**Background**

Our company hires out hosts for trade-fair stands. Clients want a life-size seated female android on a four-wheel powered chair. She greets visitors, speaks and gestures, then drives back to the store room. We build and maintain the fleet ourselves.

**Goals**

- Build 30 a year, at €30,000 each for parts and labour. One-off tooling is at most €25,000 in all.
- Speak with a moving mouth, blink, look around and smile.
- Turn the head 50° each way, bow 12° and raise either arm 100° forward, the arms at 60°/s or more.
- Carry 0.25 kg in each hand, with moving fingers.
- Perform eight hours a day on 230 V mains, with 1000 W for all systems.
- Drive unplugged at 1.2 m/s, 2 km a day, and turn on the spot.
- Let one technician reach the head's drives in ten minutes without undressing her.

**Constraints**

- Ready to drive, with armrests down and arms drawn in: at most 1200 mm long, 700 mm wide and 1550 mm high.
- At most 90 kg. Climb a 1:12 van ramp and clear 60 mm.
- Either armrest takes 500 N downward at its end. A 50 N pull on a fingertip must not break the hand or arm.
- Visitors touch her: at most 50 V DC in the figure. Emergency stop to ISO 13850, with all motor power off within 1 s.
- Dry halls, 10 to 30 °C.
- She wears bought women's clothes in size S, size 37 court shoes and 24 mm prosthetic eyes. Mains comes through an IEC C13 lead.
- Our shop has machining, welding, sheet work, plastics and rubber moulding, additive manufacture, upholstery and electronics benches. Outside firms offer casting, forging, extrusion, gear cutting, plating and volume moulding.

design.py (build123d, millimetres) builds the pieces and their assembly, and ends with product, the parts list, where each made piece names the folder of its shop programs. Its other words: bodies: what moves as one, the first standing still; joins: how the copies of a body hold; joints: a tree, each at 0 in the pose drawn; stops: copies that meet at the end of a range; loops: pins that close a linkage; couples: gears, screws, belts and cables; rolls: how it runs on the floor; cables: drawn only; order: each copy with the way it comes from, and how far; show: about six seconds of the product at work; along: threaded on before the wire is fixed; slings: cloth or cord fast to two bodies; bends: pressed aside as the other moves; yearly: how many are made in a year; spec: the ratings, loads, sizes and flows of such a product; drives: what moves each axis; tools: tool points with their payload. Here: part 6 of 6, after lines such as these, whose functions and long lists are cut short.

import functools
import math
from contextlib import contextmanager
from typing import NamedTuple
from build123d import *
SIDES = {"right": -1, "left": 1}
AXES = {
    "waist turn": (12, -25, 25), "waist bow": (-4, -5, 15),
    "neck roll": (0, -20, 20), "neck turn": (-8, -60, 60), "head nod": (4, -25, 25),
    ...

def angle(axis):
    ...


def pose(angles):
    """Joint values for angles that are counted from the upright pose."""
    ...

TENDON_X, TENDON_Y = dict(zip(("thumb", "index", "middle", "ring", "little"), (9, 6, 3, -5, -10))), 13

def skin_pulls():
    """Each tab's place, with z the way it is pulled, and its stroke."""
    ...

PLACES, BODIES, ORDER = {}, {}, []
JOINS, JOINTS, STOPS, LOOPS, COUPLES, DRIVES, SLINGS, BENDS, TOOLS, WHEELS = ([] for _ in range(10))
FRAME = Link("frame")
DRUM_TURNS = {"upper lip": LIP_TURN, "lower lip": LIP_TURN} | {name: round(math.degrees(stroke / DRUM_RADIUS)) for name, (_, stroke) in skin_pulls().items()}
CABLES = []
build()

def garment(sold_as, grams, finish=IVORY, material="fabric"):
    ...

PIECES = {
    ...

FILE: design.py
    **{f"{side.title()} {part}": garment(f"white collarless jacket, size S: {side} {part}", grams) for side in SIDES for part,
       grams in (("sleeve head", 25), ("sleeve", 50))},
}


def arm(side, *angles):
    return dict(zip((f"{side} {axis}" for axis in ("shoulder swing", "shoulder lift", "arm twist", "elbow", "forearm twist", "wrist")), angles))


def fingers(side, curl):
    return {f"{side} {digit}": curl for digit in TENDON_X}


def face(speech, smile, gaze, blink=0):
    return {"jaw": 12 * speech, "upper lip": 50 * speech, "lower lip": 50 * speech, **{name: DRUM_TURNS[name] * smile for name in skin_pulls()},
            "left eye": gaze, "right eye": gaze, "eye tilt": 8 * smile, "upper lids": -35 * blink, "lower lids": 4 * blink}


SHOW = [{"move": pose(angles), "seconds": seconds} for seconds, angles in (
    (1, {**arm("left", 22, 30, -10, 90, 60, 0), "neck turn": 30, "neck roll": -6, **face(1, 0, 20)}),
    (1.1, {**arm("right", 66, 42, 4, 62, 60, 20), **arm("left", 60, 39, 4, 62, 60, 20), "waist turn": -6, "neck turn": 10, "head nod": -8, **face(0, 1, 0)}),
    (1.1, {**arm("right", 40, 32, -14, 95, 90, -20), **arm("left", 36, 32, -14, 95, 90, -20), **fingers("right", 45), **fingers("left", 45),
           "neck turn": -34, "neck roll": 6, "head nod": 0, **face(1, 0, -20)}),
    (1, {**arm("right", 34, 30, -20, 70, 20, 0), **arm("left", 24, 30, -20, 80, 20, 0), **fingers("right", 10), **fingers("left", 10),
           "waist turn": 12, "waist bow": 10, "neck turn": 0, "neck roll": 0, "head nod": 14, **face(0, 0, 0, 1)}),
    (1.1, {**{axis: angle(axis) for axis in AXES}, **fingers("right", 0), **fingers("left", 0), **face(0, 0, 0)}),
    (0.8, {"roll": 200}))]

product = {
    "name": "Seated exhibition android on a powered chair",
    "yearly": 30,
    "pieces": PIECES, "bodies": BODIES, "joins": JOINS, "order": ORDER,
    "joints": JOINTS, "stops": STOPS, "loops": LOOPS, "couples": COUPLES, "drives": DRIVES, "tools": TOOLS, "slings": SLINGS, "bends": BENDS,
    "rolls": {"along": [1, 0, 0], "wheels": WHEELS},
    # Rails
    # - 230 V, 5 A: mains plug, coupler, inlet with switch and fuse, power supply; the terminals are covered, in a shut compartment. Chassis, rear housing
    #   and lid each have an earth stud.
    # - 24 V, 42 A: power supply to the fuse block; from there 3 A to the computer and the meter, and 5 A to the charger, which gives the battery 2 A.
    #   Fuses, contactors, relay, resistor, charger and safety controller are shut in the switchgear box, whose lids take a tool.
    # - 24 V logic, 2 A fuse, ahead of the contactors, up the control lead with the stop signal: motion controller, amplifier and fan.
    # - 24 V drives, 40 A fuse, two 50 A contactors in series, 4 mm2 silicone trunk, XT60: 25 A with every drive at its rating, 39 A with all at their peak.
    #   On the power board 10 A each to the waist and the arms (6.7 A rated and 12 A peak at most, on two pins), and 7.5 A to each converter.
    # - 12 V, 10 A: through the power board, 3 A fuses to the arms (1.5 A rated) and 5 A to the head (3.5 A rated).
    # - 6 V, 20 A: through the power board, a 5 A fuse, a lead and two pins of 3 A to each of the four servo boards. A micro servo works on 0.3 A and starts
    #   with 0.8 A: 4.8 A on the head's left board, 4 A on its right one and on each forearm's.
    # - 24 V traction: battery, battery fuse block (40 A), traction contactor, drive controller.
    # - 24 V stop circuit: battery fuse block (3 A), key switch, safety controller and its four coils (17 W); so it works on mains and off it, and without it
    #   every contactor is open. The logic rail tells it that the mains is there: the figure performs on mains only, the chair drives only with the lead pulled.
    # Loads
    # - Wheel motors and their brakes: drive controller, a 7 mm lead each; the joystick reaches it through the right armrest.
    # - Waist turn, and waist bow, shoulder swing and lift with their brakes: driver, brake output and encoder in each actuator, 24 V and CAN, from the
    #   waist and arm plugs.
    # - Arm twist and elbow (24 V), forearm twist and wrist (12 V): bus servos with their own encoders, further down the arm's loom.
    # - Fingers: five 6 V servos on each forearm's servo board.
    # - Neck roll, turn, nod and jaw (12 V): bus servos on the head's loom.
    # - Eyes, lids, brows, mouth corners and lips: eleven 6 V servos on the head's two servo boards.
    # - Camera and microphone: USB through the left armrest to the computer.
    # - Ethernet joins the computer to the motion controller, which feeds the amplifier and the speaker.
    # - Stop button: both contacts go to the safety controller. It takes the enable from the drive controller and signals the motion controller at once, and
    #   drops all three contactors 0.5 s later. So each supply has two breaks: the first and second contactor, or the traction contactor and the drive
    #   controller's own relay. All brakes close without current. Elbows and neck sink no faster than their gears and skins let them.
    # - Reset button: only after it is pressed, and with all four mirror contacts closed, a contactor pulls in. On mains that is the first, with the precharge
    #   relay, whose resistor charges the drives with 11 A at most (79 J into a short). After 0.3 s the second follows and the relay opens again.
    "cables": CABLES,
    "show": SHOW,
    "spec": {"grams": 70000, "volts": 230, "watts": 1000},  # the mass is an estimate: figure 17 kg, chair 53 kg
}
